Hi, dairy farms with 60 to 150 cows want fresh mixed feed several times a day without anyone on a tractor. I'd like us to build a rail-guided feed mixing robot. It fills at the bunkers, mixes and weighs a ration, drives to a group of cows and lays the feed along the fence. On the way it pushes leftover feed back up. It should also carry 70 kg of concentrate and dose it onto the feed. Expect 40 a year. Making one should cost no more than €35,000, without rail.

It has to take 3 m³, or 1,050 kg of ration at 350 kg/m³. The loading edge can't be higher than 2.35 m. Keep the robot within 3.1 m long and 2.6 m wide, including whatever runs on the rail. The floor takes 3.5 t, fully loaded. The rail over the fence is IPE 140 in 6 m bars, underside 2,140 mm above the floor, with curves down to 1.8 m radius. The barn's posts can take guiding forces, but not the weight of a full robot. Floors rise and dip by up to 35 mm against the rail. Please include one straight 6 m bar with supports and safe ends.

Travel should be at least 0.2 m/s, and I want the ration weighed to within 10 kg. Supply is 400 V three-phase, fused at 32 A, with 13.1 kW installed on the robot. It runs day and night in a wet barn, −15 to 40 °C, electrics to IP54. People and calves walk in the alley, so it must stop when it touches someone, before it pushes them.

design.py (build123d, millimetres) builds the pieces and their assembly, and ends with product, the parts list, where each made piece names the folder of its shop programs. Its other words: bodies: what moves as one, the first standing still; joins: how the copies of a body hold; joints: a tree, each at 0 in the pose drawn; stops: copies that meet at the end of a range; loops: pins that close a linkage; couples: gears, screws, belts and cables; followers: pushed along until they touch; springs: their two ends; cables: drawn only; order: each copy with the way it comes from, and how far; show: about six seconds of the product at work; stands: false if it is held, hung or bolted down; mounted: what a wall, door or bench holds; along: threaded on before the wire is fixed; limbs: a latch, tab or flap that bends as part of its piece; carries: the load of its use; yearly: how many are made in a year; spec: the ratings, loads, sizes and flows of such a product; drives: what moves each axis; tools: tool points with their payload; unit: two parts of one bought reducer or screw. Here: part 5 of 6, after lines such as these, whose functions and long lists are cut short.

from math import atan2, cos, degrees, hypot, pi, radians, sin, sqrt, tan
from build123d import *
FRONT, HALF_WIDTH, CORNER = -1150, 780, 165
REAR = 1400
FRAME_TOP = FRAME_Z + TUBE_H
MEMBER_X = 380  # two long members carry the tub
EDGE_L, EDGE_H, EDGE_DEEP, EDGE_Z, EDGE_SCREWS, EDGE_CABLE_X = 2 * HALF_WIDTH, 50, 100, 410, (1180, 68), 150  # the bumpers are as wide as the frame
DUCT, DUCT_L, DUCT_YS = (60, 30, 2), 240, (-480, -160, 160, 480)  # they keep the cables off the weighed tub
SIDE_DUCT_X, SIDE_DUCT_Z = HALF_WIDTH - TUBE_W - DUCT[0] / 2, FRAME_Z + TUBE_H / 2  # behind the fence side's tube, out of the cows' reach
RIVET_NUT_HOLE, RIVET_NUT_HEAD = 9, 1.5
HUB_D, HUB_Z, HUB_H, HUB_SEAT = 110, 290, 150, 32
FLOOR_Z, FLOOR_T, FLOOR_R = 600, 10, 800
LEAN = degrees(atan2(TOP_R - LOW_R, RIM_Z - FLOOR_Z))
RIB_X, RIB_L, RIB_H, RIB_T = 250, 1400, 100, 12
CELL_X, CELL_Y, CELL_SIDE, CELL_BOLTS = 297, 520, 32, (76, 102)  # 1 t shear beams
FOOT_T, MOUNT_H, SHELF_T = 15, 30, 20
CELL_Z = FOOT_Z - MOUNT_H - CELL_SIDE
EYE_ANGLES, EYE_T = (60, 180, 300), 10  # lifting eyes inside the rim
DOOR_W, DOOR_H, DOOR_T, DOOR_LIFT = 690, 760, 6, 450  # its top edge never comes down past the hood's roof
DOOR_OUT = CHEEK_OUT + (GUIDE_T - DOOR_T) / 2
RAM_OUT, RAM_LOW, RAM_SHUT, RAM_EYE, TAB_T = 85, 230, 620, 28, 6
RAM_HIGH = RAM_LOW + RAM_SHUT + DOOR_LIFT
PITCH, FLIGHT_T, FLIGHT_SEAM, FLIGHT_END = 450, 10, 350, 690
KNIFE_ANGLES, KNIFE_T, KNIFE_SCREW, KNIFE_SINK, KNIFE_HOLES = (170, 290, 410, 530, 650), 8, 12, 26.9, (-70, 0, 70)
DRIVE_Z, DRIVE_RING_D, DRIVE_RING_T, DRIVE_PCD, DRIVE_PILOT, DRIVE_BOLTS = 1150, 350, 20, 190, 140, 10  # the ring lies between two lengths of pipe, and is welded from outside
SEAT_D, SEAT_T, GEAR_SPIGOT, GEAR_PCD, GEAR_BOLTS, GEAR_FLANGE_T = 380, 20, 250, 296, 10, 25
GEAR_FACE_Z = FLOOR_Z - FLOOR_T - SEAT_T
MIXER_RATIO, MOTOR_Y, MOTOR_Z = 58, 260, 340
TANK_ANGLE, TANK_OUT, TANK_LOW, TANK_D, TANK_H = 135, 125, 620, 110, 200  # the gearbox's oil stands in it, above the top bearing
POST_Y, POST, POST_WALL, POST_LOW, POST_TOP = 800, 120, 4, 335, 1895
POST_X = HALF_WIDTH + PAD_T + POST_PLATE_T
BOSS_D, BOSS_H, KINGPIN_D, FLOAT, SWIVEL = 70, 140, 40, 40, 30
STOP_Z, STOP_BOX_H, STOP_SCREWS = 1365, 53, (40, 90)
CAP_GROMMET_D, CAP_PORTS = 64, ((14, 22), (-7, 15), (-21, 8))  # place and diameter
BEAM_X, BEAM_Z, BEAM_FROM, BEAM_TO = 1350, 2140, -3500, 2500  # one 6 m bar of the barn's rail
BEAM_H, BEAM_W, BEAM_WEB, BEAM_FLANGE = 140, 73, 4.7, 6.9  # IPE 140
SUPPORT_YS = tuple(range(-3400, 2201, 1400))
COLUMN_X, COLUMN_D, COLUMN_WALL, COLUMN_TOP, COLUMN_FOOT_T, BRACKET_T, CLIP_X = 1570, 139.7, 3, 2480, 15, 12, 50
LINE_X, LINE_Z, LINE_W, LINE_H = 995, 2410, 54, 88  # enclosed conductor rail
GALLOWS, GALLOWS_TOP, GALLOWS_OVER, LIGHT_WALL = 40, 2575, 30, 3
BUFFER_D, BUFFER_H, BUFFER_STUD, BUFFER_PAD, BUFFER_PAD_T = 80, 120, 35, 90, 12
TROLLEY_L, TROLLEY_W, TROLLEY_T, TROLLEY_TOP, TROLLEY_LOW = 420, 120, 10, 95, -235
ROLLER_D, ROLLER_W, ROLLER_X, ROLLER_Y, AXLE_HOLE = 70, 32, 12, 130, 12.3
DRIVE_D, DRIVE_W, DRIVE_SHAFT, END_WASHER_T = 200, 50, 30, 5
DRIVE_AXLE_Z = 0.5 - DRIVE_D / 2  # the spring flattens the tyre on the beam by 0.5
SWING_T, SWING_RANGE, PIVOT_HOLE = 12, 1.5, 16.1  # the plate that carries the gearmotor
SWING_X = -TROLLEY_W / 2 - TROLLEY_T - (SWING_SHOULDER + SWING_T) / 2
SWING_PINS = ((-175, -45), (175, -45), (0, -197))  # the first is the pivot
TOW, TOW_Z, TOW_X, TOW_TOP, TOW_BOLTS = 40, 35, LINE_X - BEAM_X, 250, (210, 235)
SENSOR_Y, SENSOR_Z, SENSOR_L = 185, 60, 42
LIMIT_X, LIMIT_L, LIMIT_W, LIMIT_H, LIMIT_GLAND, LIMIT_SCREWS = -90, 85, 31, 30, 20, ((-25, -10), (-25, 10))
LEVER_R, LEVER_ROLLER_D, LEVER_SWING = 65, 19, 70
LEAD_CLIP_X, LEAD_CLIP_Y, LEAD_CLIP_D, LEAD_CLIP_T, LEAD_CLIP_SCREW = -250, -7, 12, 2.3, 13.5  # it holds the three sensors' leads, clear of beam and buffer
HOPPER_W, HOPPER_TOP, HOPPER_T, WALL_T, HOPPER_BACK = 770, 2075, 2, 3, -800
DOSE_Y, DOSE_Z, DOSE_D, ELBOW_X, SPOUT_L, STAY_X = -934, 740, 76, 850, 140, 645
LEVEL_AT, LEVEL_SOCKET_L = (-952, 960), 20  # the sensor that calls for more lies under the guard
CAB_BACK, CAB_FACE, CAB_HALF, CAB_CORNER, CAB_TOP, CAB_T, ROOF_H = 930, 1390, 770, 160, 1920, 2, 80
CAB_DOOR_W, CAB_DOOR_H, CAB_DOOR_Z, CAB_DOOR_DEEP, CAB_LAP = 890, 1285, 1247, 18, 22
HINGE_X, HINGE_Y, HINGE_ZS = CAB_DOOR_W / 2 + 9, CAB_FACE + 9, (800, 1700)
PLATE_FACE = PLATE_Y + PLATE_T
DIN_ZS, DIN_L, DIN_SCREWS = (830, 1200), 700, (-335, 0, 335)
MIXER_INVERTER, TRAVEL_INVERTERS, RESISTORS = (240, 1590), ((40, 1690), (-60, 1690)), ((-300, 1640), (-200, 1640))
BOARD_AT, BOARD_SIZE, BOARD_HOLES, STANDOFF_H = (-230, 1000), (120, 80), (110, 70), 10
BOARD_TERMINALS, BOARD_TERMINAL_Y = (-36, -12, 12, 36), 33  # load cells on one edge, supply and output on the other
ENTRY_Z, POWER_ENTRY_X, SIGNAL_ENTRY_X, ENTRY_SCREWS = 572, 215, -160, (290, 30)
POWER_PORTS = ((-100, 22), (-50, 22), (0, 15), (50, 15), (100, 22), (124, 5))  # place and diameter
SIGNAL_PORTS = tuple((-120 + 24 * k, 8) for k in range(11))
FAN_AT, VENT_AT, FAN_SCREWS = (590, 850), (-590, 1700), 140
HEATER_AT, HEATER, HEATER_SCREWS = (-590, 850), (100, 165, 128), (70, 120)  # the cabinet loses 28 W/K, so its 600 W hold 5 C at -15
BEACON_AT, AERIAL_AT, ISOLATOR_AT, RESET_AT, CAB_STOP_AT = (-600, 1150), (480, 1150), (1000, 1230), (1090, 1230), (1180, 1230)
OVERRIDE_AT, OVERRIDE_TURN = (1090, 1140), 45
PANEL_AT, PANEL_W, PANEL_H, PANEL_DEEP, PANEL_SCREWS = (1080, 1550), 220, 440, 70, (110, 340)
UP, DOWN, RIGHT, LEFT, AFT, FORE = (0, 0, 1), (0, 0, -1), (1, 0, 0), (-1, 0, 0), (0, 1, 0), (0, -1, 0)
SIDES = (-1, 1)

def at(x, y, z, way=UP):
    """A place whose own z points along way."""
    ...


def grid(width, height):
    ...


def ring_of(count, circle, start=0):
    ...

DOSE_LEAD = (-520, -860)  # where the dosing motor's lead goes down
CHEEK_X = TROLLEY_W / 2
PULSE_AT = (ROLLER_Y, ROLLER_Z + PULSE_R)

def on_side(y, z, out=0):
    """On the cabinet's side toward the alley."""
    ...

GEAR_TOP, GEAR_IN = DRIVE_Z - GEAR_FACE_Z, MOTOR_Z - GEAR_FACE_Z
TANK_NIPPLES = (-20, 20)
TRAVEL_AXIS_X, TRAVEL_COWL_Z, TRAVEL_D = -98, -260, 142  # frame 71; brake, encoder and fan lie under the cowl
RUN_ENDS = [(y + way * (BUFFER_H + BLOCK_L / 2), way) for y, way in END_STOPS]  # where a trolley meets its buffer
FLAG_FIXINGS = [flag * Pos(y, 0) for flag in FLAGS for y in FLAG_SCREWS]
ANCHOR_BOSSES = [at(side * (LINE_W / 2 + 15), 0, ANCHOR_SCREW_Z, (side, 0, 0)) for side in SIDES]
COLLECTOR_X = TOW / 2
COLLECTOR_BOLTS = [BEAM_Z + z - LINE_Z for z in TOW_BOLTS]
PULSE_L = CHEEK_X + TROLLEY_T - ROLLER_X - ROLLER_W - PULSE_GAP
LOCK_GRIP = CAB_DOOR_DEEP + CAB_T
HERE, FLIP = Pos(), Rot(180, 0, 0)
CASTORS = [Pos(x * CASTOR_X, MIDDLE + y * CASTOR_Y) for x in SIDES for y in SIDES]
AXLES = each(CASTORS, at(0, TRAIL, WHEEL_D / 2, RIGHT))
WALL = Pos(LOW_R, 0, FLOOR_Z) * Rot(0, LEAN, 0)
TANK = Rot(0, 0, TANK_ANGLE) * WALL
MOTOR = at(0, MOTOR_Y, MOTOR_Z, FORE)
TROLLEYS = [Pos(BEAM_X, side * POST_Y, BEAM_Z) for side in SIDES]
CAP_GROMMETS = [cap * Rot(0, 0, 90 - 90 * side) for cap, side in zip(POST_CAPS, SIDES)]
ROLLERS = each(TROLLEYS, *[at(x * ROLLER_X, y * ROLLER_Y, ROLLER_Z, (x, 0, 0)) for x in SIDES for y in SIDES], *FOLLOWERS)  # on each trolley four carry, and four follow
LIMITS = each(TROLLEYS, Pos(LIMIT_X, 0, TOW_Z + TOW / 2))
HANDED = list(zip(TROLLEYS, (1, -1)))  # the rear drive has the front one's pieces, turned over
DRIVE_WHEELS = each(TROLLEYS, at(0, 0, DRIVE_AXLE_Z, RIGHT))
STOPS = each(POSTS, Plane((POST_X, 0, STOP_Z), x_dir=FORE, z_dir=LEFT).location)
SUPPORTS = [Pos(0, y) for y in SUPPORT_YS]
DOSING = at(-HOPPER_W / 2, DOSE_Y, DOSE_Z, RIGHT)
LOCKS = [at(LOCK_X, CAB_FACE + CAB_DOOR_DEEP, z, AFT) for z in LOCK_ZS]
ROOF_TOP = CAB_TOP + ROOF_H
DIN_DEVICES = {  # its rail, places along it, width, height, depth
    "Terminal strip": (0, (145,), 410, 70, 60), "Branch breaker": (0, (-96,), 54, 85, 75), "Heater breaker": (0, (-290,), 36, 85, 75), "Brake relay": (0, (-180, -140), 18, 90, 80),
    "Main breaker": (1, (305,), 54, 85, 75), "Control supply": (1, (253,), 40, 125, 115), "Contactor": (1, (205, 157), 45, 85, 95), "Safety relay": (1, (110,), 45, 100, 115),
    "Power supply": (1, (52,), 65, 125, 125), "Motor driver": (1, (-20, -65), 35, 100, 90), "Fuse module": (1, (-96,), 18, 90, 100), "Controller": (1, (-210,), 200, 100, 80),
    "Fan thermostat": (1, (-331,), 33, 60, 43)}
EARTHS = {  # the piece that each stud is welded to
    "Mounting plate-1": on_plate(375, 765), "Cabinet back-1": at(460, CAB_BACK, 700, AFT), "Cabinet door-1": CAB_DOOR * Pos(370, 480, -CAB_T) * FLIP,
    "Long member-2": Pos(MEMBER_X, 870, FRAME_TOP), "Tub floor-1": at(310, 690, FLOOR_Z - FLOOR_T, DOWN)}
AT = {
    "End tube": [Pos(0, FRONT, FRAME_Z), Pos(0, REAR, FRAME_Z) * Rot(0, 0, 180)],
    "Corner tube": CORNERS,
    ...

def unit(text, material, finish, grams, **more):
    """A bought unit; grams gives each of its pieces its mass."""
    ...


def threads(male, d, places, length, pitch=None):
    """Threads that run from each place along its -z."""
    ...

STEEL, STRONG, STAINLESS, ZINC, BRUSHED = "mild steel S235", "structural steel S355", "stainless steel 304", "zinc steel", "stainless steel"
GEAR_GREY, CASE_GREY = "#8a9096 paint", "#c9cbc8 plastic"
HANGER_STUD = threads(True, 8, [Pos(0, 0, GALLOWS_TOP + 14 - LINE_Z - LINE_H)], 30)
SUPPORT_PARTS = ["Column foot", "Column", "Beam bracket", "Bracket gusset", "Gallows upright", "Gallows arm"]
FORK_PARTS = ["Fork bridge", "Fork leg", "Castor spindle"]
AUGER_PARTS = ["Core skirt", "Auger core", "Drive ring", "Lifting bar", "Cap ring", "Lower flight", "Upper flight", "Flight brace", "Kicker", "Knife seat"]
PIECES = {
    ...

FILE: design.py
    **unit("single-row taper roller bearing ISO 355, size 30208", "bearing steel 100Cr6", "steel", {"Taper bearing cup": 139, "Taper bearing cone": 281}),
    **unit("radial lip seal DIN 3760 for a 60 mm shaft, 80 x 8, NBR", "rubber NBR", "black rubber", {"Hub seal": 39}),
    **unit("trailer hub grease cap 80", "steel DC01", ZINC, {"Hub cap": 170}),
    **unit("heavy-duty wheel 250 x 60, crowned polyurethane on cast iron, sealed ball bearings for a 25 mm axle, 1200 kg", "cast iron", "grey paint", {"Wheel centre": 4700, "Wheel tyre": 700, "Wheel bearings": 320},
           tyre={"material": "TPU", "finish": "#b5652a plastic"}, bearings={"material": "bearing steel 100Cr6", "finish": "steel"}),
    **unit("polyurethane drive wheel 200 x 50, grooved tread, bore 30 H7 with keyway, cast iron, 1000 kg", "cast iron", "grey paint", {"Drive wheel centre": 3250, "Drive wheel tyre": 430},
           tyre={"material": "TPU", "finish": "#b5652a plastic"}),
    **unit("helical-bevel geared motor 400 V 0.37 kW, 60:1, 23 rpm, 140 N m, output 30 on a 40 journal and reinforced bearings for 8 kN, with 2.5 N m spring brake and encoder, IP65", "aluminium A380", GEAR_GREY,
           {"Travel motor": 16000, "Travel motor cowl": 600, "Travel motor shaft": 1550}, shaft={"material": "steel C45", "finish": "steel", **threads(False, 10, [Pos(0, 0, DRIVE_W / 2 - SWING_X - 1)], 26)}),
    **unit("three-phase motor IEC 160M B5, 400 V 11 kW, 1460 rpm, 72 N m, with thermistors and encoder, IP55", "aluminium A380", GEAR_GREY,
           {"Mixer motor": 62000, "Mixer motor cowl": 3000, "Mixer motor rotor": 30000}, rotor={"material": "steel C45", "finish": "steel"}),
    **unit("right-angle planetary mixer gearbox 58:1, 4500 N m lasting, 9000 N m in starts and jams, taper roller output bearings, double lip seals, VG 220", "ductile iron", GEAR_GREY,
           {"Gearbox housing": 115000, "Gearbox output": 45000, "Gearbox input": 2800}, housing=threads(False, 16, [Pos(x, y) for x, y in ring_of(GEAR_BOLTS, GEAR_PCD)], GEAR_FLANGE_T),
           output={"material": "alloy steel 42CrMo4", "finish": "steel", **threads(False, 16, [Pos(x, y, GEAR_TOP) for x, y in ring_of(DRIVE_BOLTS, DRIVE_PCD, 18)], 28)},
           input={"material": "alloy steel 42CrMo4", "finish": "steel"}),
    **unit("friction slip clutch 130 N m, bores 42 and 38 with keyways", "steel C45", "blackened steel", {"Slip clutch": 4500}),
    **unit("oil expansion tank 1.5 L with sight glass, breather and two hose nipples", "aluminium 5052-H32", "aluminium", {"Oil tank": 900}),
    **unit("linear actuator 24 V 5 A, 2500 N, stroke 450, 25 mm/s, self-locking screw, with potentiometer and limit switches, IP66", "aluminium 6063-T6", "aluminium",
           {"Actuator housing": 3100, "Actuator rod": 900}, rod={"material": STAINLESS, "finish": BRUSHED}),
    **unit("worm geared motor 24 V 200 W 11 A, 90 rpm, 14 N m, with encoder and suppressor", "aluminium A380", "black paint", {"Dosing motor": 3200, "Dosing motor shaft": 120},
           shaft={"material": "steel C45", "finish": "steel"}),
    **unit("coreless feed spiral 60 x 40, pitch 50, cut to length", STAINLESS, BRUSHED, {"Dosing spiral": 1100}),
    **unit("shear beam load cell 1000 kg, 2 mV/V, 350 ohm, IP68", STAINLESS, BRUSHED, {"Load cell": 870}),
    **unit("elastomer load mount M12, 1000 kg", STAINLESS, BRUSHED, {"Load mount": 430},
           mount={"threads": threads(True, 12, [Pos(0, 0, MOUNT_H + 14)], 14)["threads"] + threads(False, 12, [Pos(0, 0, 17)], 17)["threads"]}),
    **unit("safety bumper 1560 x 50 x 100 on aluminium carrier with four screw ears, two channels, 24 V", "aluminium 6063-T6", "aluminium", {"Safety edge carrier": 820, "Safety edge profile": 2370},
           profile={"material": "rubber EPDM", "finish": "#5c5a52 rubber"}),
    **unit("emergency stop station, 40 mm mushroom, twist to release, 2 NC, 24 V, IP66", "PC", "#f2c200 plastic", {"Emergency stop box": 170, "Emergency stop button": 30}, button={"finish": "#d0281e plastic"}),
    **unit("emergency stop actuator, 22 mm mounting, 40 mm mushroom, twist to release, IP66", "PC", "#f2c200 plastic", {"Cabinet stop collar": 15, "Cabinet stop button": 30},
           collar=threads(True, 22, [HERE], 13, 1.5), button={"finish": "#d0281e plastic"}),
    **unit("ring nut M22 x 1.5 with contact block, 2 NC, 24 V", "PA6 V0", "black plastic", {"Cabinet stop contacts": 35}, contacts=threads(False, 22, [Pos(0, 0, 12)], 12, 1.5)),
    **unit("safety position switch EN 50047 with sprung roller lever 65, 2 NC with positive opening, 24 V, IP67", "PA6-GF30", "#d0281e plastic", {"Final limit switch": 110, "Limit switch lever": 35},
           lever={"material": STAINLESS, "finish": BRUSHED}),
    **unit("inductive sensor M8 x 1, 24 V, 3 mm range, IP67", STAINLESS, BRUSHED, {"Pulse sensor": 14}, sensor=threads(True, 8, [HERE], PULSE_L, 1)),
    **unit("key switch, 22 mm mounting, 2 positions, spring return, IP66", "PA6", "black plastic", {"Override head": 12, "Override key": 24},
           head=threads(True, 22, [HERE], 13, 1.5), key={"material": "zinc", "finish": "chrome"}),
    **unit("ring nut M22 x 1.5 with contact block, 2 NO, 24 V", "PA6 V0", "black plastic", {"Override contacts": 35}, contacts=threads(False, 22, [Pos(0, 0, 12)], 12, 1.5)),
    **unit("capacitive level sensor M18 x 1, 24 V, for grain and pellets", "PBT-GF30", "black plastic", {"Level sensor": 40}, sensor=threads(True, 18, [HERE], 52, 1)),
    **unit("weld-on socket M18 x 1, stainless", STAINLESS, BRUSHED, {"Level socket": 70}, socket=threads(False, 18, [Pos(0, 0, LEVEL_SOCKET_L)], LEVEL_SOCKET_L, 1)),
    **unit("operator terminal 24 V 10 W with screen and keys, in a stainless case, IP66", STAINLESS, BRUSHED, {"Operator panel": 3200},
           panel=threads(False, 5, [Pos(x, y, 12) for x, y in grid(*PANEL_SCREWS)], 12)),
    **unit("magnetic proximity sensor M18 x 1, 24 V, 40 mm range", "brass C360", "chrome", {"Reference sensor": 65}, sensor=threads(True, 18, [HERE], SENSOR_L, 1)),
    **unit("sensor nut M18 x 1", "brass C360", "chrome", {"Sensor nut": 8}, nut=threads(False, 18, [Pos(0, 0, 4)], 4, 1)),
    **unit("actuating magnet 50 x 24 x 4, potted in plastic, with two countersunk holes", "PA6-GF30", "black plastic", {"Reference flag": 17}),
    **unit("I-beam IPE 140, S355, 6 m, drilled for end stops, flags and cams, hot-dip galvanised", STRONG, ZINC, {"Guide beam": 77400}, beam=threads(False, 4, FLAG_FIXINGS, BEAM_WEB)),
    **unit("girder clamp M12, malleable iron, galvanised", "ductile iron", ZINC, {"Girder clip": 115}),
    **unit("cellular polyurethane crane buffer 80 x 120 with steel face, stud M12, 600 J in 85 mm", "TPU", "black rubber", {"Rail buffer": 550}, buffer=threads(True, 12, [HERE], BUFFER_STUD)),
    **unit("enclosed conductor rail, 4 poles, 400 V 60 A, 6 m", "PVC", "#c8c6b4 plastic", {"Conductor housing": 7100, "Conductor strip": 960}, strip={"material": "copper", "finish": "copper"}),
    **unit("push-on end cap for conductor rail", "PVC", "#c8c6b4 plastic", {"Conductor end cap": 60}),
    **unit("snap-on joint cap for conductor rail", "PVC", "dark grey plastic", {"Conductor joint cap": 90}),
    **unit("push-on end feed for conductor rail, with terminals and gland, 400 V 60 A", "PVC", "#c8c6b4 plastic", {"Conductor end feed": 450}),
    **unit("sliding hanger for conductor rail, stud M8", STEEL, ZINC, {"Conductor hanger": 300}, hanger=HANGER_STUD),
    **unit("fixed-point hanger for conductor rail, stud M8, for two clamping screws M6", STEEL, ZINC, {"Conductor anchor": 320},
           anchor={"threads": HANGER_STUD["threads"] + threads(False, 6, ANCHOR_BOSSES, 11.8)["threads"]}),
    **unit("current collector, 4 poles, 400 V 40 A, sprung carbon shoes, with towing link", "PA6-GF30", "grey plastic", {"Collector": 900}, Collector=threads(False, 6, [at(COLLECTOR_X, 0, z, LEFT) for z in COLLECTOR_BOLTS], 14)),
    **unit("stainless weld-on lift-off hinge, 14 x 80", STAINLESS, BRUSHED, {"Hinge pin half": 58, "Hinge socket half": 37}),
    **unit("quarter-turn cam lock M19 for cabinet doors, grip 20, with key", "zinc", "chrome", {"Lock barrel": 25, "Lock plug": 18}, barrel=threads(True, 19, [HERE], 19, 1),
           plug=threads(False, 5, [Pos(0, 0, 9 - LOCK_GRIP)], 12)),
    **unit("cam lock tongue 40 with lead-in ramps, square drive 8", STEEL, ZINC, {"Lock tongue": 16}),
    **unit("cam lock nut M19 x 1", "zinc", "chrome", {"Lock nut": 3}, nut=threads(False, 19, [Pos(0, 0, 3)], 3, 1)),
    **unit("self-adhesive EPDM foam door seal 15 x 6", "foam", "black rubber", {"Door seal": 55}),
    **unit("DIN rail 35 x 7.5, EN 60715, 700 long", "galvanised steel DX51D", ZINC, {"DIN rail": 240}),
    **unit("terminal blocks for DIN rail, 400 V 41 A, with earth terminals", "PA6 V0", "grey plastic", {"Terminal strip": 900}),
    **unit("cabinet fan heater 400 V 600 W with thermostat, hygrostat and thermal fuse", "aluminium 6063-T6", "aluminium", {"Cabinet heater": 1400},
           heater=threads(False, 5, [Pos(x, y, 12) for x, y in grid(*HEATER_SCREWS)], 12)),
    **unit("circuit breaker, 2 poles, 400 V C6", "PA6 V0", CASE_GREY, {"Heater breaker": 240}),
    **unit("cabinet thermostat 24 V, closes above 30 C", "PA6 V0", CASE_GREY, {"Fan thermostat": 40}),
    **unit("brake relay with rectifier, coil 24 V, 400 V 2 A", "PA6 V0", CASE_GREY, {"Brake relay": 100}),
    **unit("circuit breaker, 3 poles, 400 V C32", "PA6 V0", CASE_GREY, {"Main breaker": 360}),
    **unit("circuit breaker, 3 poles, 400 V C10", "PA6 V0", CASE_GREY, {"Branch breaker": 360}),
    **unit("electronic fuse module 24 V, four channels, 2 to 15 A", "PA6 V0", CASE_GREY, {"Fuse module": 120}),
    **unit("safety contactor, 3 poles, 400 V 32 A, coil 24 V", "PA6 V0", CASE_GREY, {"Contactor": 530}),
    **unit("configurable safety relay 24 V, ten two-channel inputs, four safe outputs, manual reset", "PA6 V0", "#f2c200 plastic", {"Safety relay": 260}),
    **unit("DIN rail power supply 400 V to 24 V 20 A, fused", "aluminium 5052-H32", "aluminium", {"Power supply": 1200}),
    **unit("DIN rail power supply 400 V to 24 V 5 A, fused", "aluminium 5052-H32", "aluminium", {"Control supply": 600}),
    **unit("DC motor driver 24 V 15 A, reversing, with fuse and current limit", "PA6 V0", CASE_GREY, {"Motor driver": 220}),
    **unit("programmable controller 24 V with radio, counter and analogue inputs", "PC-ABS V0", "dark grey plastic", {"Controller": 750}),
    **unit("frequency inverter 400 V 11 kW 24 A, 43 A for 2 s, with choke, safe torque off and its own fan, 310 W loss", "PC-ABS V0", "dark grey plastic", {"Mixer inverter": 8500}),
    **unit("frequency inverter 400 V 0.75 kW 2.4 A with safe torque off and brake chopper", "PC-ABS V0", "dark grey plastic", {"Travel inverter": 1400}),
    **unit("braking resistor 100 ohm 200 W with thermal switch", "aluminium 6063-T6", "aluminium", {"Braking resistor": 900}),
    **unit("brass board spacer M3 x 10, male and female", "brass C360", "brass", {"Board standoff": 2.2},
           standoff={"threads": threads(True, 3, [HERE], 6)["threads"] + threads(False, 3, [Pos(0, 0, STANDOFF_H)], 7)["threads"]}),
    **unit("cable entry plate with 6 strain-relief grommets, IP65", "PA6", "black plastic", {"Power entry plate": 120}),
    **unit("cable entry plate with 11 strain-relief grommets, IP65", "PA6", "black plastic", {"Signal entry plate": 125}),
    **unit("filter fan 24 V 8 W, 100 m3/h, IP54", "ABS V0", CASE_GREY, {"Filter fan": 520}),
    **unit("outlet filter 125 x 125, IP54", "ABS V0", CASE_GREY, {"Outlet filter": 200}),
    **unit("LED warning beacon with sounder 24 V 3 W, M20 stud", "PC", "#f08a00 plastic", {"Beacon": 160}, Beacon=threads(True, 20, [HERE], 14, 1.5)),
    **unit("lock nut M20 x 1.5", "brass C360", "chrome", {"Beacon nut": 21}, nut=threads(False, 20, [Pos(0, 0, 8)], 8, 1.5)),
    **unit("piezo push button M22, 24 V, IP68", STAINLESS, BRUSHED, {"Reset button": 35}, button=threads(True, 22, [HERE], 18, 1)),
    **unit("panel nut M22 x 1", "brass C360", "chrome", {"Reset nut": 7}, nut=threads(False, 22, [Pos(0, 0, 4)], 4, 1)),
    **unit("rod aerial 2.4 GHz, M12 stud", "ABS", "black plastic", {"Aerial": 60}, Aerial=threads(True, 12, [HERE], 12, 1)),
    **unit("panel nut M12 x 1", "brass C360", "chrome", {"Aerial nut": 4}, nut=threads(False, 12, [Pos(0, 0, 4)], 4, 1)),
    **unit("handle for main switch, lockable, 22 mm mounting", "PA6", "#d0281e plastic", {"Isolator handle": 60}, handle=threads(True, 22, [HERE], 12, 1)),
    **unit("main switch, 3 poles, 400 V 40 A, 22 mm mounting", "PA6 V0", "black plastic", {"Isolator body": 220}, body=threads(False, 22, [Pos(0, 0, 12)], 12, 1)),
}


# What moves as one


def ids(*names):
    return [f"{name}-{k + 1}" for name in names for k in range(len(AT[name]))]


def share(k, parts, *names):
    """The copies of each piece that belong to the k-th of so many like assemblies."""
    return [copy for name in names for n, copy in enumerate(ids(name)) if n * parts // len(AT[name]) == k]


ENDS = ("front", "rear")
RAIL = SUPPORT_PARTS + ["Guide beam", "Girder clip", "Clip bolt", "Clip nut", "End stop", "Buffer pad", "End stop bolt", "End stop nut", "Rail buffer", "Reference flag", "Flag screw", "Limit cam", "Cam bolt",
                        "Conductor housing", "Conductor strip", "Conductor end cap", "Conductor end feed", "Conductor joint cap", "Conductor hanger", "Conductor anchor", "Anchor screw", "Hanger nut", "Column plug", "Gallows plug"]
TROLLEY = ["Drive cheek", "Idle cheek", "Trolley block", "Trolley bolt", "Kingpin", "Kingpin nut", "Roller axle", "Roller bearing inner ring", "Bearing spacer", "Roller circlip", "Roller nut",
           "Follower lug", "Swing washer", "Swing screw", "Swing nut", "Cheek lug", "Traction spring", "Spring bolt", "Spring bolt nut", "Spring nut", "Tow arm", "Tow upright",
           "Collector", "Collector screw", "Reference sensor", "Sensor nut", "Pulse sensor", "Pulse sensor nut", "Gauge shim", "Final limit switch", "Limit switch screw", "Lead clip", "Lead clip screw"]
GEARMOTOR = ["Travel motor", "Travel motor cowl"]
DRIVE_WHEEL = ["Travel motor shaft", "Drive wheel centre", "Drive wheel tyre", "Drive wheel washer", "Drive wheel bolt"]
EARTHING = ["Earth stud", "Earth lug", "Earth lock washer", "Earth nut"]
CASTOR = FORK_PARTS + ["Axle sleeve", "Axle bolt", "Axle nut", "Wheel bearings", "Taper bearing cone", "Spindle nut"]


def earth_on(copy):
    """Stud, lug, washer and nut on that piece."""
    return share(list(EARTHS).index(copy), len(EARTHS), *EARTHING)


BODIES = {
    "rail": ids(*RAIL),
    **{f"{end} trolley": share(k, 2, *TROLLEY) + [f"Thrust washer-{5 + k}", f"Spring seat-{2 * k + 1}"] for k, end in enumerate(ENDS)},
    **{f"{end} swing": share(k, 2, "Swing plate", "Swing lug", "Travel motor bolt", *GEARMOTOR) + [f"Spring seat-{2 * k + 2}"] for k, end in enumerate(ENDS)},
    **{f"{end} drive wheel": share(k, 2, *DRIVE_WHEEL) for k, end in enumerate(ENDS)},
    **{f"roller {k + 1}": share(k, len(ROLLERS), "Roller", "Roller bearing outer ring") for k in range(len(ROLLERS))},
    **{f"{end} limit lever": [f"Limit switch lever-{k + 1}"] for k, end in enumerate(ENDS)},
    **{f"castor {k + 1}": share(k, 4, *CASTOR) + [f"Thrust washer-{k + 1}"] for k in range(4)},
    **{f"floor wheel {k + 1}": share(k, 4, "Wheel centre", "Wheel tyre") for k in range(4)},
    "auger": ids(*AUGER_PARTS, "Gearbox output", "Drive ring bolt", "Core cap", "Cap bolt", "Knife", "Knife screw"),
    "mixer rotor": ids("Mixer motor rotor", "Slip clutch", "Gearbox input"),
    "door": ids("Door", "Door lug", "Actuator rod") + ["Clevis bolt-2", "Clevis nut-2"],
    "dosing screw": ids("Dosing motor shaft", "Spiral arbor", "Arbor set screw", "Dosing spiral"),
    "cabinet door": ids("Cabinet door", "Door seal", "Hinge socket half", "Lock barrel", "Lock nut") + earth_on("Cabinet door-1"),
    **{f"lock {k + 1}": share(k, 2, "Lock plug", "Lock tongue", "Tongue screw") for k in range(2)},
    **{f"{end} stop button": [f"Emergency stop button-{k + 1}"] for k, end in enumerate(ENDS)},
    "cabinet stop button": ids("Cabinet stop button"),
    "override key": ids("Override key"),
}
# The tub sits on rubber mounts and load cells, and gives a little within its check lugs; it is listed as part of the chassis
BODIES["chassis"] = [copy for copy in ids(*AT) if not any(copy in members for members in BODIES.values())]


def joined(how, first, second):
    """Joins each copy of the more numerous piece to the nearest in order of the other."""
    a, b = ids(first), ids(second)
    count = max(len(a), len(b))
    return [[a[k * len(a) // count], b[k * len(b) // count], how] for k in range(count)]


def welds(*pairs):
    return [join for pair in pairs for join in joined("weld", *pair)]


def all_welds(first, second):
    return [[a, b, "weld"] for a in ids(first) for b in ids(second)]


JOINS = [  # MAG on steel, TIG on stainless; studs are shot on
    *[[f"Corner tube-{k + 1}", f"End tube-{k % 2 + 1}", "weld"] for k in range(4)],
    *[[copy, tube, "weld"] for k, tube in enumerate(ids("Side tube", "Fence side tube")) for copy in share(k, 2, "Corner tube", "Castor plate")],
    *welds(("Bumper wing", "Corner tube"), ("Castor plate", "Long member"), ("Doubler", "Long member"), ("Cell shelf", "Doubler"), ("Check lug", "Doubler")),
    *[[duct, tube, "weld"] for k, tube in enumerate(ids("Long member", "Fence side tube")) for duct in share(k, 3, "Cable duct")],
    *[[rib, other, "weld"] for rib in ids("Pusher rib") for other in ("Pusher blade-1", "Long member-2")],
    *all_welds("Long member", "End tube"), *all_welds("Long member", "Front deck"), *all_welds("Long member", "Rear deck"),
    ["Front deck-1", "End tube-1", "weld"], ["Rear deck-1", "End tube-2", "weld"],
    *[[copy, "Fence side tube-1", "weld"] for copy in ids("Post pad", "Pusher blade")],
    *[[copy, "Side tube-1", "weld"] for copy in ids("Skirt hanger")],
    *[[copy, tube, "weld"] for k, tube in enumerate(ids("End tube")) for copy in (f"Skirt hanger-{k + 1}", "Pusher blade-1")],
    *welds(("Front deck", "Weld nut"), ("Pusher blade", "Wear stud")), *[[copy, earth_on(copy)[0], "weld"] for copy in EARTHS],
    *welds(("Castor hub", "Castor flange"), ("Fork leg", "Fork bridge"), ("Castor spindle", "Fork bridge")),
    *welds(("Gearbox seat", "Tub floor"), ("Floor rib", "Tub floor"), ("Tub foot", "Floor rib"), ("Outlet shell", "Tub floor"), ("Plain shell", "Tub floor"), ("Outlet shell", "Plain shell")),
    *welds(("Rim", "Outlet shell"), ("Rim", "Plain shell"), ("Front cheek", "Outlet shell"), ("Rear cheek", "Outlet shell"), ("Lintel", "Outlet shell"), ("Actuator bracket", "Outlet shell")),
    *[[eye, "Plain shell-1" if 90 < angle < 270 else "Outlet shell-1", "weld"] for eye, angle in zip(ids("Lifting eye"), EYE_ANGLES)],
    *welds(("Tank bracket", "Plain shell"), ("Front hood side", "Outlet hood"), ("Rear hood side", "Outlet hood")),
    *[[copy, shell, "weld"] for k, shell in enumerate(ids("Outlet shell", "Plain shell")) for copy in share(k, 2, "Counter knife cheek")],
    *[[cap, cheek, "weld"] for k in range(2) for cap in share(k, 2, "Counter knife cap") for cheek in share(k, 2, "Counter knife cheek")],
    *welds(("Door lug", "Door"), ("Lower flight", "Upper flight"), ("Flight brace", "Lower flight"), ("Kicker", "Lower flight"), ("Dosing spiral", "Spiral arbor")),
    *welds(*[(name, "Core skirt") for name in ("Drive ring", "Lower flight", "Upper flight", "Flight brace")], *[(name, "Auger core") for name in ("Drive ring", "Cap ring", "Upper flight")], ("Lifting bar", "Cap ring")),
    *[[f"Knife seat-{k + 1}", "Lower flight-1" if angle < FLIGHT_SEAM else "Upper flight-1", "weld"] for k, angle in enumerate(KNIFE_ANGLES)],
    *welds(*[(name, "Post") for name in ("Post cap", "Post plate", "Head plate", "Arm")], *[(name, "Arm") for name in ("Head plate", "Arm cap", "Kingpin boss")]),
    *welds(("Kingpin", "Trolley block"), ("Cheek lug", "Drive cheek"), ("Tow arm", "Drive cheek"), ("Tow upright", "Tow arm"), ("Swing lug", "Swing plate")),
    *[[lug, f"{('Drive', 'Idle')[k // 2 % 2]} cheek-{k // 4 + 1}", "weld"] for k, lug in enumerate(ids("Follower lug"))],
    *welds(("Column", "Column foot"), ("Beam bracket", "Column"), ("Bracket gusset", "Column"), ("Bracket gusset", "Beam bracket"), ("Gallows upright", "Beam bracket"), ("Gallows arm", "Gallows upright")),
    *welds(*[(name, wall) for name in ("Trough", "Hopper front", "Hopper back", "Ledge", "Top rail", "Cover rail") for wall in ("Motor wall", "Spout wall")]),
    *welds(("Top rail", "Ledge"), ("Hopper front", "Trough"), ("Hopper back", "Trough"), ("Dosing tube", "Spout wall"), ("Spout", "Dosing tube"), ("Tube stay", "Dosing tube"), ("Guard end", "Motor guard")),
    *[[copy, wall, "weld"] for k, wall in enumerate(ids("Motor wall", "Spout wall")) for copy in share(k, 2, "Hopper foot", "Cover tab")],
    *welds(("Level socket", "Motor wall"), ("Filling collar", "Hopper lid"), ("Buffer pad", "End stop")),
    *welds(*[(name, "Cabinet shell") for name in ("Cabinet back", "Cabinet roof", "Cabinet foot", "Cabinet floor", "Sealing lip", "Hinge pin half")],
           ("Cabinet roof", "Cabinet back"), ("Cabinet floor", "Cabinet back"), ("Cabinet foot", "Cabinet floor"), ("Plate rail", "Cabinet back"), ("Hinge socket half", "Cabinet door")),
    *joined("press", "Taper bearing cup", "Castor hub"), *joined("press", "Hub seal", "Castor hub"), *joined("press", "Hub cap", "Castor hub"),
    *joined("press", "Kingpin bush", "Kingpin boss"), *joined("snap", "Bush circlip", "Kingpin boss"), *joined("press", "Kingpin seal", "Kingpin boss"),
    *joined("press", "Roller bearing outer ring", "Roller"),
    *joined("press", "Wall nut", "Motor wall"), *joined("press", "Back nut", "Cabinet back"), *joined("crimp", "Rivet nut", "End tube"),
    *[[nut, sheet, "press"] for k, sheet in enumerate(ids("Front hood side", "Rear hood side", "Outlet hood")) for nut in share(k, 3, "Curtain nut")],
    *joined("press", "Conductor end cap", "Conductor housing"), *joined("press", "Conductor end feed", "Conductor housing"), *joined("snap", "Conductor joint cap", "Conductor housing"),
    *joined("press", "Column plug", "Column"), *joined("press", "Gallows plug", "Gallows arm"), *joined("snap", "Roller circlip", "Roller axle"),
    *[[grommet, wall, "snap"] for grommet, wall in zip(ids("Grommet"), ids("Front deck", "End tube", "Post"))], *joined("snap", "Cap grommet", "Post cap"),
    *[[copy, f"DIN rail-{rail + 1}", "snap"] for name, (rail, *_) in DIN_DEVICES.items() for copy in ids(name)],
    *joined("rests", "Hopper lid", "Motor wall"), *joined("rests", "Hopper lid", "Spout wall"),
    *joined("glue", "Door seal", "Cabinet door"), *joined("glue", "Cable sleeve", "Post pad"),
]


def joint(name, kind, on, place, axis, moves=None, **more):
    return {"name": name, "type": kind, "on": on, "moves": moves or name, "at": list(place.position), "axis": list(axis), **more}


TRAVEL = [y + way * POST_Y for y, way in RUN_ENDS]
KINGPIN = {"turn": [-SWIVEL, SWIVEL], "slide": [-FLOAT, FLOAT]}  # it turns in the curves of a barn's rail; only a straight bar is drawn
UP_THE_WALL = Vector(sin(radians(LEAN)), 0, cos(radians(LEAN)))
DOOR_SWING, LOCK_TURN, BUTTON_STROKE = 179, 90, 5
CARRYING = [k for k in range(len(ROLLERS)) if k % 8 < 4]

JOINTS = [
    joint("travel", "slide", "rail", TROLLEYS[0], AFT, "front trolley", range=TRAVEL),
    joint("front kingpin", "turn-slide", "front trolley", AT["Kingpin boss"][0], UP, "chassis", range=KINGPIN),
    joint("rear kingpin", "turn-slide", "chassis", AT["Kingpin boss"][1], UP, "rear trolley", range=KINGPIN),
    *[joint(f"{end} swing", "hinge", f"{end} trolley", trolley * Pos(SWING_X, hand * SWING_PINS[0][0], SWING_PINS[0][1]), (hand, 0, 0), range=[-SWING_RANGE, 0]) for end, (trolley, hand) in zip(ENDS, HANDED)],
    *[joint(f"{end} drive wheel", "hinge", f"{end} swing", place, RIGHT) for end, place in zip(ENDS, DRIVE_WHEELS)],
    *[joint(f"roller {k + 1}", "hinge", f"{ENDS[k // 8]} trolley", place * Pos(0, 0, ROLLER_W / 2), RIGHT if k in CARRYING else UP) for k, place in enumerate(ROLLERS)],
    *[joint(f"{end} limit lever", "hinge", f"{end} trolley", place * Pos(0, 0, LIMIT_H), (0, 0, way), range=[0, LEVER_SWING]) for end, place, (_, way) in zip(ENDS, LIMITS, RUN_ENDS)],
    *[joint(f"castor {k + 1}", "hinge", "chassis", place * Pos(0, 0, HUB_Z + HUB_H / 2), UP) for k, place in enumerate(CASTORS)],
    *[joint(f"floor wheel {k + 1}", "hinge", f"castor {k + 1}", place, RIGHT) for k, place in enumerate(AXLES)],
    joint("auger", "hinge", "chassis", Pos(0, 0, DRIVE_Z), UP),
    joint("mixer rotor", "hinge", "chassis", MOTOR, FORE),
    joint("door", "slide", "chassis", WALL * Pos(DOOR_OUT, 0, DOOR_H / 2), UP_THE_WALL, range=[0, DOOR_LIFT]),
    joint("dosing screw", "hinge", "chassis", DOSING, RIGHT),
    joint("cabinet door", "hinge", "chassis", Pos(HINGE_X, HINGE_Y, CAB_DOOR_Z), DOWN, range=[0, DOOR_SWING], after={"lock 1": LOCK_TURN, "lock 2": LOCK_TURN}, lifts_off=True, holds_by="hand"),
    *[joint(f"lock {k + 1}", "hinge", "cabinet door", place, AFT, range=[0, LOCK_TURN], holds_by=[f"Lock plug-{k + 1}", f"Lock barrel-{k + 1}"]) for k, place in enumerate(LOCKS)],
    *[joint(f"{end} stop button", "slide", "chassis", place * Pos(0, 0, 64), RIGHT, range=[0, BUTTON_STROKE], holds_by=[f"Emergency stop button-{k + 1}", f"Emergency stop box-{k + 1}"])
      for k, (end, place) in enumerate(zip(ENDS, STOPS))],
    joint("cabinet stop button", "slide", "chassis", on_side(*CAB_STOP_AT, 11), RIGHT, range=[0, BUTTON_STROKE], holds_by=["Cabinet stop button-1", "Cabinet stop collar-1"]),
    joint("override key", "hinge", "chassis", on_side(*OVERRIDE_AT, 6), RIGHT, range=[0, OVERRIDE_TURN], holds_by="hand"),
]


# Cables


TIGHT = 3.2  # diameters


def lead(d, *way, finish="black rubber"):
    """A cable by its corners, each of them rounded; a body's name, or a radius in diameters, holds for the corners that follow it."""
    corners, radii, body, radius = [], [], "chassis", None
    for step in way:
        if isinstance(step, str):
            body = step
        elif isinstance(step, float):
            radius = step * d
        else:
            corners.append((body, Vector(step)))
            radii.append(radius)
    legs = [b[1] - a[1] for a, b in zip(corners, corners[1:])]
    room = [leg.length * (0.9 if k in (0, len(legs) - 1) else 0.49) for k, leg in enumerate(legs)]
    through = [(*corners[0], legs[0])]
    for k, ((body, corner), radius) in enumerate(zip(corners[1:-1], radii[1:])):
        reach = min(room[k], room[k + 1], radius * tan(radians(legs[k].get_angle(legs[k + 1])) / 2) if radius else 7 * d)
        through += [(body, corner - legs[k].normalized() * reach, legs[k]), (body, corner + legs[k + 1].normalized() * reach, legs[k + 1])]
    through.append((*corners[-1], legs[-1]))
    return {"d": d, "finish": finish, "through": [[body, [round(v, 1) for v in point], [round(v, 3) for v in heading.normalized()]] for body, point, heading in through]}


TERMINAL_Y, TERMINAL_Z = PLATE_FACE + 35, DIN_ZS[0] - DIN_DEVICES["Terminal strip"][3] / 2
LANE_Z = FRAME_TOP + DUCT[1] / 2  # cables run in the ducts on the frame


def power_in(port, y):
    """From the lane at y, through the entry plate and up to the terminals."""
    x = POWER_ENTRY_X + POWER_PORTS[port][0]
    return (x, y, ENTRY_Z), (x, TERMINAL_Y, ENTRY_Z), (x, TERMINAL_Y, TERMINAL_Z)


def signal_in(port, y, cell=None):
    """The same for signals; the load cells run on to the weighing board."""
    x = SIGNAL_ENTRY_X + SIGNAL_PORTS[port][0]
    entry = (x, y, LANE_Z), (x, CAB_BACK - 50, ENTRY_Z), (x, TERMINAL_Y, ENTRY_Z)
    if cell is None:
        return *entry, (x, TERMINAL_Y, 620 + 10 * (10 - port)), (9 * port - 45, TERMINAL_Y, 640 + 10 * (10 - port)), (9 * port - 45, TERMINAL_Y, TERMINAL_Z)
    u, y = BOARD_AT[0] + BOARD_TERMINALS[cell], PLATE_FACE + STANDOFF_H + 6
    return *entry, (BOARD_AT[0] - 16 + 14 * cell, TERMINAL_Y, 740), (BOARD_AT[0] - 16 + 14 * cell, TERMINAL_Y, 895), (u, y, 930), (u, y, BOARD_AT[1] - BOARD_TERMINAL_Y)


def into_post(side, port, x):
    """Square through that port of the cap's grommet, to a corner x from the post's middle."""
    outside, inside = ((CAP_GROMMETS[side > 0] * Pos(0, CAP_PORTS[port][0], out)).position for out in (140, -x * sqrt(2)))
    return outside, TIGHT, inside


def out_of_post(side, x, y, z, lane):
    """Down the post at x and through the sleeve at y and z, all from their middles; the front post's cables run on through the side ducts."""
    y, z = side * (POST_Y + y), SIDE_DUCT_Z + z
    way = [(POST_X + POST / 2 + x, y, z), (SIDE_DUCT_X + lane - 3, y, z)]
    return way + [(SIDE_DUCT_X + lane, -660, SIDE_DUCT_Z), (SIDE_DUCT_X + lane, 676 + lane, SIDE_DUCT_Z)] * (side < 0)


def over_member(y, z):
    """Up out of the frame, between a castor's hub and the tub, to cross the long member."""
    return MEMBER_X + 80, y, z


def trolley_leads(end, side):
    y, box_x, box_y, box_top = side * POST_Y, BEAM_X + SWING_X + TRAVEL_AXIS_X - 85, side * (POST_Y + 158), BEAM_Z + DRIVE_AXLE_Z + 42
    (conduit, conduit_y), (supply, supply_y), stop_y = (((1, 790), (2, 812), 710), ((4, 850), (3, 828), 728))[side > 0]
    coil = [(x, y + side * (80 + 8 * k), z) for k, (x, z) in enumerate(((1125, 2380), (1125, 2270), (1015, 2270), (1015, 2380), (1125, 2380)))]
    return [
        lead(22, f"{end} swing", (box_x, box_y, box_top), (box_x, box_y, 2170), f"{end} trolley", (770, side * 920, 2170), "chassis", *into_post(side, 0, 25), *out_of_post(side, 25, 11, 0, -16),
             over_member(conduit_y, ENTRY_Z), *power_in(conduit, conduit_y), finish="dark grey plastic"),
        lead(15, f"{end} trolley", (LINE_X + 42, y + side * 30, 2380), (LINE_X + 42, y + side * 80, 2380), *coil, (1125, y + side * 90, 2125), (820, y + side * 40, 2125),
             "chassis", *into_post(side, 1, 25), *out_of_post(side, 25, -7.5, 0, 4), over_member(supply_y, ENTRY_Z), *power_in(supply, supply_y), finish="grey plastic"),
        lead(7, TIGHT, (POST_X - STOP_BOX_H + 3, y, STOP_Z), (POST_X + 35, y, STOP_Z), *out_of_post(side, -25, -5, 14.5, 18), (SIDE_DUCT_X - 30, stop_y, FRAME_TOP - 5), over_member(stop_y, FRAME_TOP + 6),
             (CELL_X, stop_y, FRAME_TOP + 6), *signal_in(9 + (side > 0), stop_y)),
        *[sensor_lead(end, side, k) for k in range(3)],
    ]


def sensor_lead(end, side, k):
    """From the reference sensor, the limit switch or the pulse sensor along the tow arm, through its clip and down to the motor's terminal box."""
    trolley, face, top = Vector(BEAM_X, side * POST_Y, BEAM_Z), -CHEEK_X - TROLLEY_T, TOW_Z + TOW / 2
    x, y, z = ((face - 14, SENSOR_Y, SENSOR_Z), (LIMIT_X - LIMIT_L - LIMIT_GLAND, 0, top + LIMIT_H / 2), (face - 14, *PULSE_AT))[k]
    clip_y, clip_z = tuple(Vector(LEAD_CLIP_Y, top + LEAD_CLIP_T + LEAD_CLIP_D / 2) + ring_of(3, 6.4, 90)[k])[:2]
    down_x, box_y = LEAD_CLIP_X - 32 + 2.2 * side * (clip_y - LEAD_CLIP_Y), side * 128
    way = [(x, y, z), (x - (60, 10, 30)[k], y, z), (LEAD_CLIP_X + 26, clip_y, clip_z), (down_x, clip_y, clip_z), (down_x, box_y, clip_z)]
    return lead(5.5, TIGHT, f"{end} trolley", *[trolley + point for point in way], f"{end} swing", trolley + (down_x, box_y, DRIVE_AXLE_Z + 42))


def cell_lead(cell, x, y):
    """It rises beside a gap between two ducts, and runs on in them."""
    lane, cross, gap = x * (MEMBER_X - 16 + 4 * y), 800 - 22 * cell, y * 320 - 15
    return lead(5, (x * CELL_X, y * (CELL_Y - 115), CELL_Z + CELL_SIDE / 2), (x * CELL_X, gap, CELL_Z + CELL_SIDE / 2), (x * CELL_X, gap, LANE_Z), (lane, gap, LANE_Z), (lane, cross, LANE_Z), *signal_in(cell + 1, cross, cell))


def oil_hose(y):
    """From the tank round the end of a floor rib to the gearbox."""
    nipple, z, lane = (TANK * Pos(TANK_OUT, y, TANK_LOW - 20)).position, FLOOR_Z - FLOOR_T - 14, 50 - RIB_X - y / 2
    return lead(12, nipple, (nipple.X, nipple.Y, z), (lane, RIB_L / 2 + 65 - y / 2, z), (lane, 350, z), (lane, -y, GEAR_FACE_Z - 60), (-134, -y, GEAR_FACE_Z - 60))


def terminal(name, copy=0, top=1, across=0):
    """A terminal on the upper (1) or lower (-1) step of a DIN rail module."""
    rail, xs, _, high, deep = DIN_DEVICES[name]
    return xs[copy] + across, PLATE_FACE + deep - 18, DIN_ZS[rail] + top * (high / 2 - 7)


def wire(d, a, b, finish="grey plastic"):
    """Wiring inside the cabinet: out of one terminal, across in front of the modules, and into the other."""
    out = max(a[1], b[1], PLATE_FACE + 125) + 6 * d
    return lead(d, a, (a[0], out, a[2]), (b[0], out, b[2]), b, finish=finish)


def mixer_terminal(across):
    return MIXER_INVERTER[0] + across, PLATE_FACE + 240, MIXER_INVERTER[1] - 175


def travel_terminal(k, across):
    return TRAVEL_INVERTERS[k][0] + across, PLATE_FACE + 165, TRAVEL_INVERTERS[k][1] - 75


def strip(across):
    return terminal("Terminal strip", across=across)


def from_wall(out, y, up):
    return tuple((WALL * Pos(out, y, up)).position)


def to_side(d, start, y, z, deep):
    """To a switch that reaches so deep into the cabinet's side."""
    x = -500 - 10 * d
    return lead(d, start, (start[0], 1260, start[2]), (x, 1260, z), (x, y, z), (deep - CAB_HALF, y, z))


def from_lug(copy):
    """The mouth of the earth lug on that piece, and a corner in front of it."""
    return [tuple((EARTHS[copy] * Pos(0, -reach, 4.8)).position) for reach in (22, 55)]


def earth(*way):
    return lead(5, *way, finish="#8fb82a plastic")


def to_roof(spot, start):
    return lead(5, start, (start[0], 1240, start[2]), (spot[0], 1240, 1800), (spot[0], spot[1], 1850), (spot[0], spot[1], ROOF_TOP - 13))


BOARD_OUTPUT = (BOARD_AT[0], PLATE_FACE + STANDOFF_H + 6, BOARD_AT[1] + BOARD_TERMINAL_Y)

# Supply rails
#   400 V three-phase and earth, 32 A, fused and with a residual current breaker at the barn's board: end feed, conductor rail, both collectors, 4 x 6 mm2 down inside each post,
#   terminals, isolator, breaker C32, two contactors in series; behind them the mixer's inverter, and a breaker C10 for the travel inverters, the brakes and the drives' 24 V.
#   400 V, 1.5 A, for the cabinet's heater: a breaker C6 ahead of the contactors, so that it also works while the robot is parked.
#   24 V, 20 A, for the door and the dosing screw: power supply behind the contactors, so that a stop takes their power too.
#   24 V, 5 A, for the controls (2.5 A): control supply ahead of the contactors, so that the controller stays alive during a stop; a fuse module shares it out.
#   Earth: a stud each on mounting plate, cabinet, door, frame and tub, whose rubber mounts would insulate it; motors, trolleys and heater by the green core of their cables.
# Loads and their drivers
#   Mixer motor, 21 A, with thermistors and encoder: 11 kW inverter; a conduit and a screened lead under the tub.
#   Travel motors, 1.1 A each: one inverter and braking resistor each; motor, brake, encoder, reference sensor, pulse sensor and final limit switch share the conduit in each post.
#   The controller takes the robot's place from the pulse sensors, and stops if a motor's encoder runs away from them.
#   Travel brakes: one brake relay each, switched by the controller. Door actuator, 5 A, and dosing motor, 11 A: one 15 A driver each; their leads carry the feedback and the hopper's level too.
#   Load cells: weighing board, 5 V excitation, 0 to 10 V to the controller. Operator panel and beacon: 24 V. Fan: 24 V through its thermostat.
#   Three stop buttons, both bumpers and both final limit switches: two channels each to the safety relay, which drops both contactors, and with them every drive and the brakes.
#   A pulse from the reset button arms it again. After an overrun the override key, on two channels of its own, mutes the one tripped limit switch for as long as it is held:
#   the contactors close and the travel inverters creep away from that end, while safe outputs keep mixer, door and dosing screw off. Buttons and bumpers stay in force.
CABLES = [
    *trolley_leads("front", -1), *trolley_leads("rear", 1),
    lead(22, (195, MOTOR_Y + 260, MOTOR_Z + 30), (195, 680, MOTOR_Z + 30), TIGHT, *power_in(0, 860), finish="dark grey plastic"),
    lead(7, (160, MOTOR_Y + 230, MOTOR_Z + 80), (160, MOTOR_Y + 230, LANE_Z), (60, 690, LANE_Z), *signal_in(7, 700)),
    *[cell_lead(cell, x, y) for cell, (x, y) in enumerate(((-1, -1), (-1, 1), (1, 1), (1, -1)))],
    lead(8, (-HOPPER_W / 2 - 83, DOSE_Y, 880), (DOSE_LEAD[0], DOSE_Y, 880), (*DOSE_LEAD, 760), (*DOSE_LEAD, 490), (DOSE_LEAD[0], -680, 490), (DOSE_LEAD[0], -680, LANE_Z),
         (-MEMBER_X - 10, -680, LANE_Z), (-MEMBER_X - 10, 830, LANE_Z), *signal_in(0, 830)),

    lead(4, (-HOPPER_W / 2 - LEVEL_SOCKET_L - 14, *LEVEL_AT), (-HOPPER_W / 2 - 60, *LEVEL_AT), (-HOPPER_W / 2 - 60, LEVEL_AT[0], DOSE_Z + 177)),
    lead(6, (EDGE_CABLE_X, FRONT - RIVET_NUT_HEAD, EDGE_Z), (EDGE_CABLE_X, -900, EDGE_Z), (CELL_X, -690, 450), (CELL_X, -690, LANE_Z), (MEMBER_X + 10, -690, LANE_Z), (MEMBER_X + 10, 775, LANE_Z), *signal_in(5, 775)),
    lead(6, (-EDGE_CABLE_X, REAR + RIVET_NUT_HEAD, EDGE_Z), (-EDGE_CABLE_X, 800, EDGE_Z), *signal_in(6, 800)),
    lead(8, from_wall(RAM_OUT + 30, 26, RAM_HIGH - 45), from_wall(RAM_OUT + 30, 200, RAM_HIGH - 45), (880, 560, 1860), *into_post(1, 2, 43), *out_of_post(1, 43, -5, -14.5, -10),
         over_member(785, FRAME_TOP + 6), (CELL_X, 785, FRAME_TOP + 6), *signal_in(8, 785)),
    *[to_side(12, start, ISOLATOR_AT[0], ISOLATOR_AT[1] + side * 15, CAB_T + 70) for start, side in zip((strip(170), terminal("Main breaker")), SIDES)], to_side(4, terminal("Safety relay", across=-3), *RESET_AT, 18),
    to_side(6, terminal("Safety relay", across=3), *CAB_STOP_AT, CAB_T + 45), to_side(7, terminal("Controller", across=-90), *PANEL_AT, 0),
    to_side(5, terminal("Safety relay", across=-16), *OVERRIDE_AT, CAB_T + 45), wire(4, terminal("Safety relay", across=18), mixer_terminal(-25)),
    *[wire(4, terminal("Safety relay", top=-1, across=-18 + 6 * k), travel_terminal(k, -11)) for k in range(2)],
    wire(10, terminal("Main breaker", top=-1, across=12), terminal("Contactor", top=-1)), wire(8, terminal("Contactor"), terminal("Contactor", 1)),
    wire(10, terminal("Contactor", 1, -1), mixer_terminal(-50)), wire(10, mixer_terminal(50), strip(120)), wire(6, terminal("Main breaker", top=-1, across=-12), terminal("Control supply", top=-1)),
    wire(8, terminal("Contactor", 1, -1, 14), terminal("Branch breaker", top=-1)), wire(6, terminal("Branch breaker", across=9), terminal("Power supply", top=-1)),
    *[wire(6, terminal("Branch breaker", across=18 - 18 * k), travel_terminal(k, 22)) for k in range(2)], *[wire(6, travel_terminal(k, 0), strip(60 - 25 * k)) for k in range(2)],
    *[wire(5, travel_terminal(k, -22), (x, PLATE_FACE + 45, z - 120)) for k, (x, z) in enumerate(RESISTORS)],
    *[wire(4, terminal("Brake relay", k), terminal("Branch breaker", across=-18)) for k in range(2)], *[wire(4, terminal("Brake relay", k, -1), terminal("Terminal strip", 0, -1, -150 + 20 * k)) for k in range(2)],
    wire(5, terminal("Control supply"), terminal("Fuse module")), wire(5, terminal("Fuse module", across=5), terminal("Safety relay")), wire(5, terminal("Fuse module", across=-5), terminal("Controller", across=80)),
    wire(5, terminal("Fuse module", top=-1), strip(0)), *[wire(6, terminal("Power supply", across=20 * k - 10), terminal("Motor driver", k, across=10)) for k in range(2)],
    *[wire(4, terminal("Safety relay", top=-1, across=6 * k), terminal("Contactor", k, -1, -15)) for k in range(2)], wire(5, terminal("Safety relay", top=-1, across=-6), strip(-40)),
    *[wire(4, terminal("Controller", across=30 - 15 * k), travel_terminal(k, 11)) for k in range(2)], *[wire(4, terminal("Controller", across=65 + 25 * k), terminal("Motor driver", k, across=-10)) for k in range(2)],
    *[wire(4, terminal("Controller", top=-1, across=20 + 25 * k), terminal("Brake relay", k, across=5)) for k in range(2)],
    *[wire(4, terminal("Safety relay", across=8 - 16 * k), terminal("Motor driver", k)) for k in range(2)], *[wire(5, terminal("Motor driver", k, -1), strip(-90 - 25 * k)) for k in range(2)],
    wire(6, terminal("Controller", top=-1, across=70), strip(-160)), wire(5, terminal("Controller", across=50), mixer_terminal(-75)),
    wire(6, terminal("Main breaker", top=-1), terminal("Heater breaker")), wire(6, terminal("Heater breaker", top=-1), (HEATER_AT[0], CAB_BACK + HEATER[2], HEATER_AT[1] - 60)),
    wire(4, terminal("Fuse module", top=-1, across=-5), terminal("Fan thermostat")), wire(4, terminal("Fan thermostat", top=-1), strip(-180)), wire(4, (FAN_AT[0] - 60, CAB_BACK + 58, FAN_AT[1]), strip(185)),
    lead(5, BOARD_OUTPUT, (BOARD_AT[0], BOARD_OUTPUT[1], 1085), (BOARD_AT[0], 1080, 1085), (BOARD_AT[0], 1080, 1157), terminal("Controller", top=-1, across=-20), finish="grey plastic"),
    to_roof(BEACON_AT, terminal("Controller", across=-70)), to_roof(AERIAL_AT, terminal("Controller", across=-30)),
    earth(*from_lug("Mounting plate-1"), (375, 1070, 820), (330, 1070, 802), terminal("Terminal strip", 0, -1, 185)),
    earth(*from_lug("Cabinet back-1"), (460, 1100, 755), (310, 1100, 802), terminal("Terminal strip", 0, -1, 165)),
    earth(*from_lug("Cabinet back-1"), (480, 1000, 755), (480, 1250, 600), (370, 1300, 680), "cabinet door", *from_lug("Cabinet door-1")[::-1]),
    earth(*from_lug("Long member-2"), (340, 815, 548), (339, 880, 548), *power_in(5, 905)),
    earth(*from_lug("Long member-2"), (350, 780, 560), *from_lug("Tub floor-1")[::-1]),
    lead(20, "rail", (LINE_X, BEAM_TO + 60, LINE_Z + LINE_H + 3), (LINE_X, BEAM_TO + 60, GALLOWS_TOP + 60), (COLUMN_X + 130, SUPPORT_YS[-1], GALLOWS_TOP + 60), (COLUMN_X + 130, SUPPORT_YS[-1], 10)),  # the barn's supply
    *[oil_hose(y) for y in TANK_NIPPLES],  # hoses, for oil and for air
]


# Order of assembly


def put(copies, way=None, travel=60, **more):
    copies = [copies] if isinstance(copies, str) else copies
    return {"put": copies, **({"from": [round(v, 4) for v in Vector(way).normalized()], "travel": travel} if way else {}), **more}


def z_of(place, sign=1):
    return tuple(Plane(place).z_dir * sign)


def axial(copies, travel=60, sign=1):
    """Each copy comes along its own axis; those that come the same way share a step."""
    ways = {}
    for copy in copies:
        name, number = copy.rsplit("-", 1)
        ways.setdefault(tuple(round(v, 4) for v in z_of(AT[name][int(number) - 1], sign)), []).append(copy)
    return [put(members, way, travel) for way, members in ways.items()]


def group(name, *steps):
    return {"group": name, "steps": list(steps)}


def singly(copies, way, travel=60):
    return [put(copy, way, travel) for copy in copies]


def earth_steps(copy):
    return singly(earth_on(copy), z_of(EARTHS[copy]))


def castor_steps(k):
    def of(*names):
        return share(k, 4, *names)

    cups, cones = of("Taper bearing cup"), of("Taper bearing cone")
    return [
        group(f"hub {k + 1}", put(of("Castor hub")), put(of("Castor flange"), UP, 100), put([cups[0], cones[0]], DOWN), put([cups[1], cones[1]], UP), put(of("Hub seal"), DOWN)),
        group(f"castor {k + 1}", put(of("Fork bridge")), put(of("Castor spindle"), UP), put(of("Fork leg"), DOWN), put(f"@hub {k + 1}", UP, 220), put(f"Thrust washer-{k + 1}", UP),
              put(of("Spindle nut"), UP), put(of("Hub cap"), UP),
              group(f"wheel {k + 1}", put(of("Wheel centre", "Wheel tyre", "Wheel bearings")), put(of("Axle sleeve"), RIGHT, 80)),
              put(f"@wheel {k + 1}", DOWN, 200), put(of("Axle bolt"), RIGHT, 130), put(of("Axle nut"), LEFT)),
        put(f"@castor {k + 1}", DOWN, 160),
    ]


def post_steps(k):
    def of(*names):
        return share(k, 2, *names)

    return [
        group(f"{ENDS[k]} post", put(of("Post")), *axial(of("Post cap")), put(of("Post plate"), LEFT), put(of("Arm"), RIGHT), put(of("Kingpin boss"), UP, 130), put(of("Arm cap"), RIGHT),
              put(of("Head plate")[0], FORE), put(of("Head plate")[1], AFT), *axial(of("Kingpin bush")), *axial(of("Bush circlip")), *axial(of("Kingpin seal")), *axial(of("Grease nipple")),
              *axial(of("Cap grommet")), put(f"Grommet-{4 + k}", LEFT), put(of("Emergency stop box", "Emergency stop button"), LEFT), *axial(of("Stop box screw"))),
        put(of("Cable sleeve"), RIGHT, 125), put(f"@{ENDS[k]} post", RIGHT), *axial(of("Post bolt")),
    ]


def trolley_steps(k):
    def of(*names):
        return share(k, 2, *names)

    def roller(n):
        inner, outer = (share(n, len(ROLLERS), f"Roller bearing {ring} ring") for ring in ("inner", "outer"))
        way, back = z_of(ROLLERS[n]), z_of(ROLLERS[n], -1)
        into = put(f"@roller {n + 1}", back) if n in CARRYING else put(f"@roller {n + 1}", path=[[0, 0, -30], [ROLLERS[n].position.X - BEAM_X, 0, 0]])
        return [group(f"roller {n + 1}", put(f"Roller-{n + 1}"), put([inner[0], outer[0]], back), put(f"Bearing spacer-{n + 1}", way), put([inner[1], outer[1]], way),
                      put(f"Roller axle-{n + 1}", way), put(f"Roller circlip-{n + 1}", back)),
                into, put(f"Roller nut-{n + 1}", way)]

    def rollers(side):
        """The followers' lugs on that cheek, its two carrying rollers and its two followers."""
        return [put(share(2 * k + side, 4, "Follower lug"), UP), *[step for n in (0, 1, 4, 5) for step in roller(8 * k + 2 * side + n)]]

    end, seats = ENDS[k], of("Spring seat")
    return [
        group(f"{end} swing", put(of("Swing plate")), put(of("Swing lug"), LEFT)),
        group(f"{end} idle side", put(of("Idle cheek")), *rollers(1)),
        group(f"{end} drive side", put(of("Drive cheek")), put(of("Cheek lug"), LEFT), put(of("Tow arm"), LEFT), put(of("Tow upright"), UP), put(of("Reference sensor", "Pulse sensor"), LEFT),
              *axial(of("Sensor nut", "Pulse sensor nut")), *rollers(0), put(of("Final limit switch", "Limit switch lever"), UP), put(of("Lead clip"), UP), *axial(of("Limit switch screw", "Lead clip screw"))),
        group(f"{end} trolley", put(of("Trolley block")), put(of("Kingpin"), DOWN), *axial(of("Gauge shim")), put(f"@{end} drive side", LEFT), *axial(of("Trolley bolt")[:4]),
              put(of("Swing washer")[::2], LEFT), put(f"@{end} swing", LEFT, 130), put(of("Swing washer")[1::2], LEFT), *axial(of("Swing screw")), *axial(of("Swing nut")), put(of(*GEARMOTOR, "Travel motor shaft"), LEFT, 130), *axial(of("Travel motor bolt")),
              put(seats[1], LEFT, 100), *[put(copy, path=[[0, 0, -10], [-100, 0, 0]]) for copy in (*of("Traction spring"), seats[0])],
              put(of("Spring nut", "Spring bolt nut"), (0, -SIDES[k], 0)), *axial(of("Spring bolt"), 230),
              put(of("Drive wheel centre", "Drive wheel tyre"), RIGHT), *axial(of("Drive wheel washer")), *axial(of("Drive wheel bolt")), put(f"@{end} idle side", RIGHT), *axial(of("Trolley bolt")[4:]),
              put(of("Collector"), RIGHT), *axial(of("Collector screw"))),
        put(f"@{end} trolley", UP, 260), put(f"Thrust washer-{5 + k}", DOWN), put(of("Kingpin nut"), DOWN),
    ]


def support_steps(k):
    def of(*names):
        return share(k, len(SUPPORTS), *names)

    return group(f"support {k + 1}", put(of("Column foot")), put(of("Column"), UP), put(of("Beam bracket"), UP, 220), put(of("Bracket gusset"), FORE), put(of("Gallows upright"), UP), put(of("Gallows arm"), UP),
                 put(of("Column plug"), UP), put(of("Gallows plug"), LEFT))


OUTWARD = z_of(WALL * at(0, 0, 0, RIGHT))
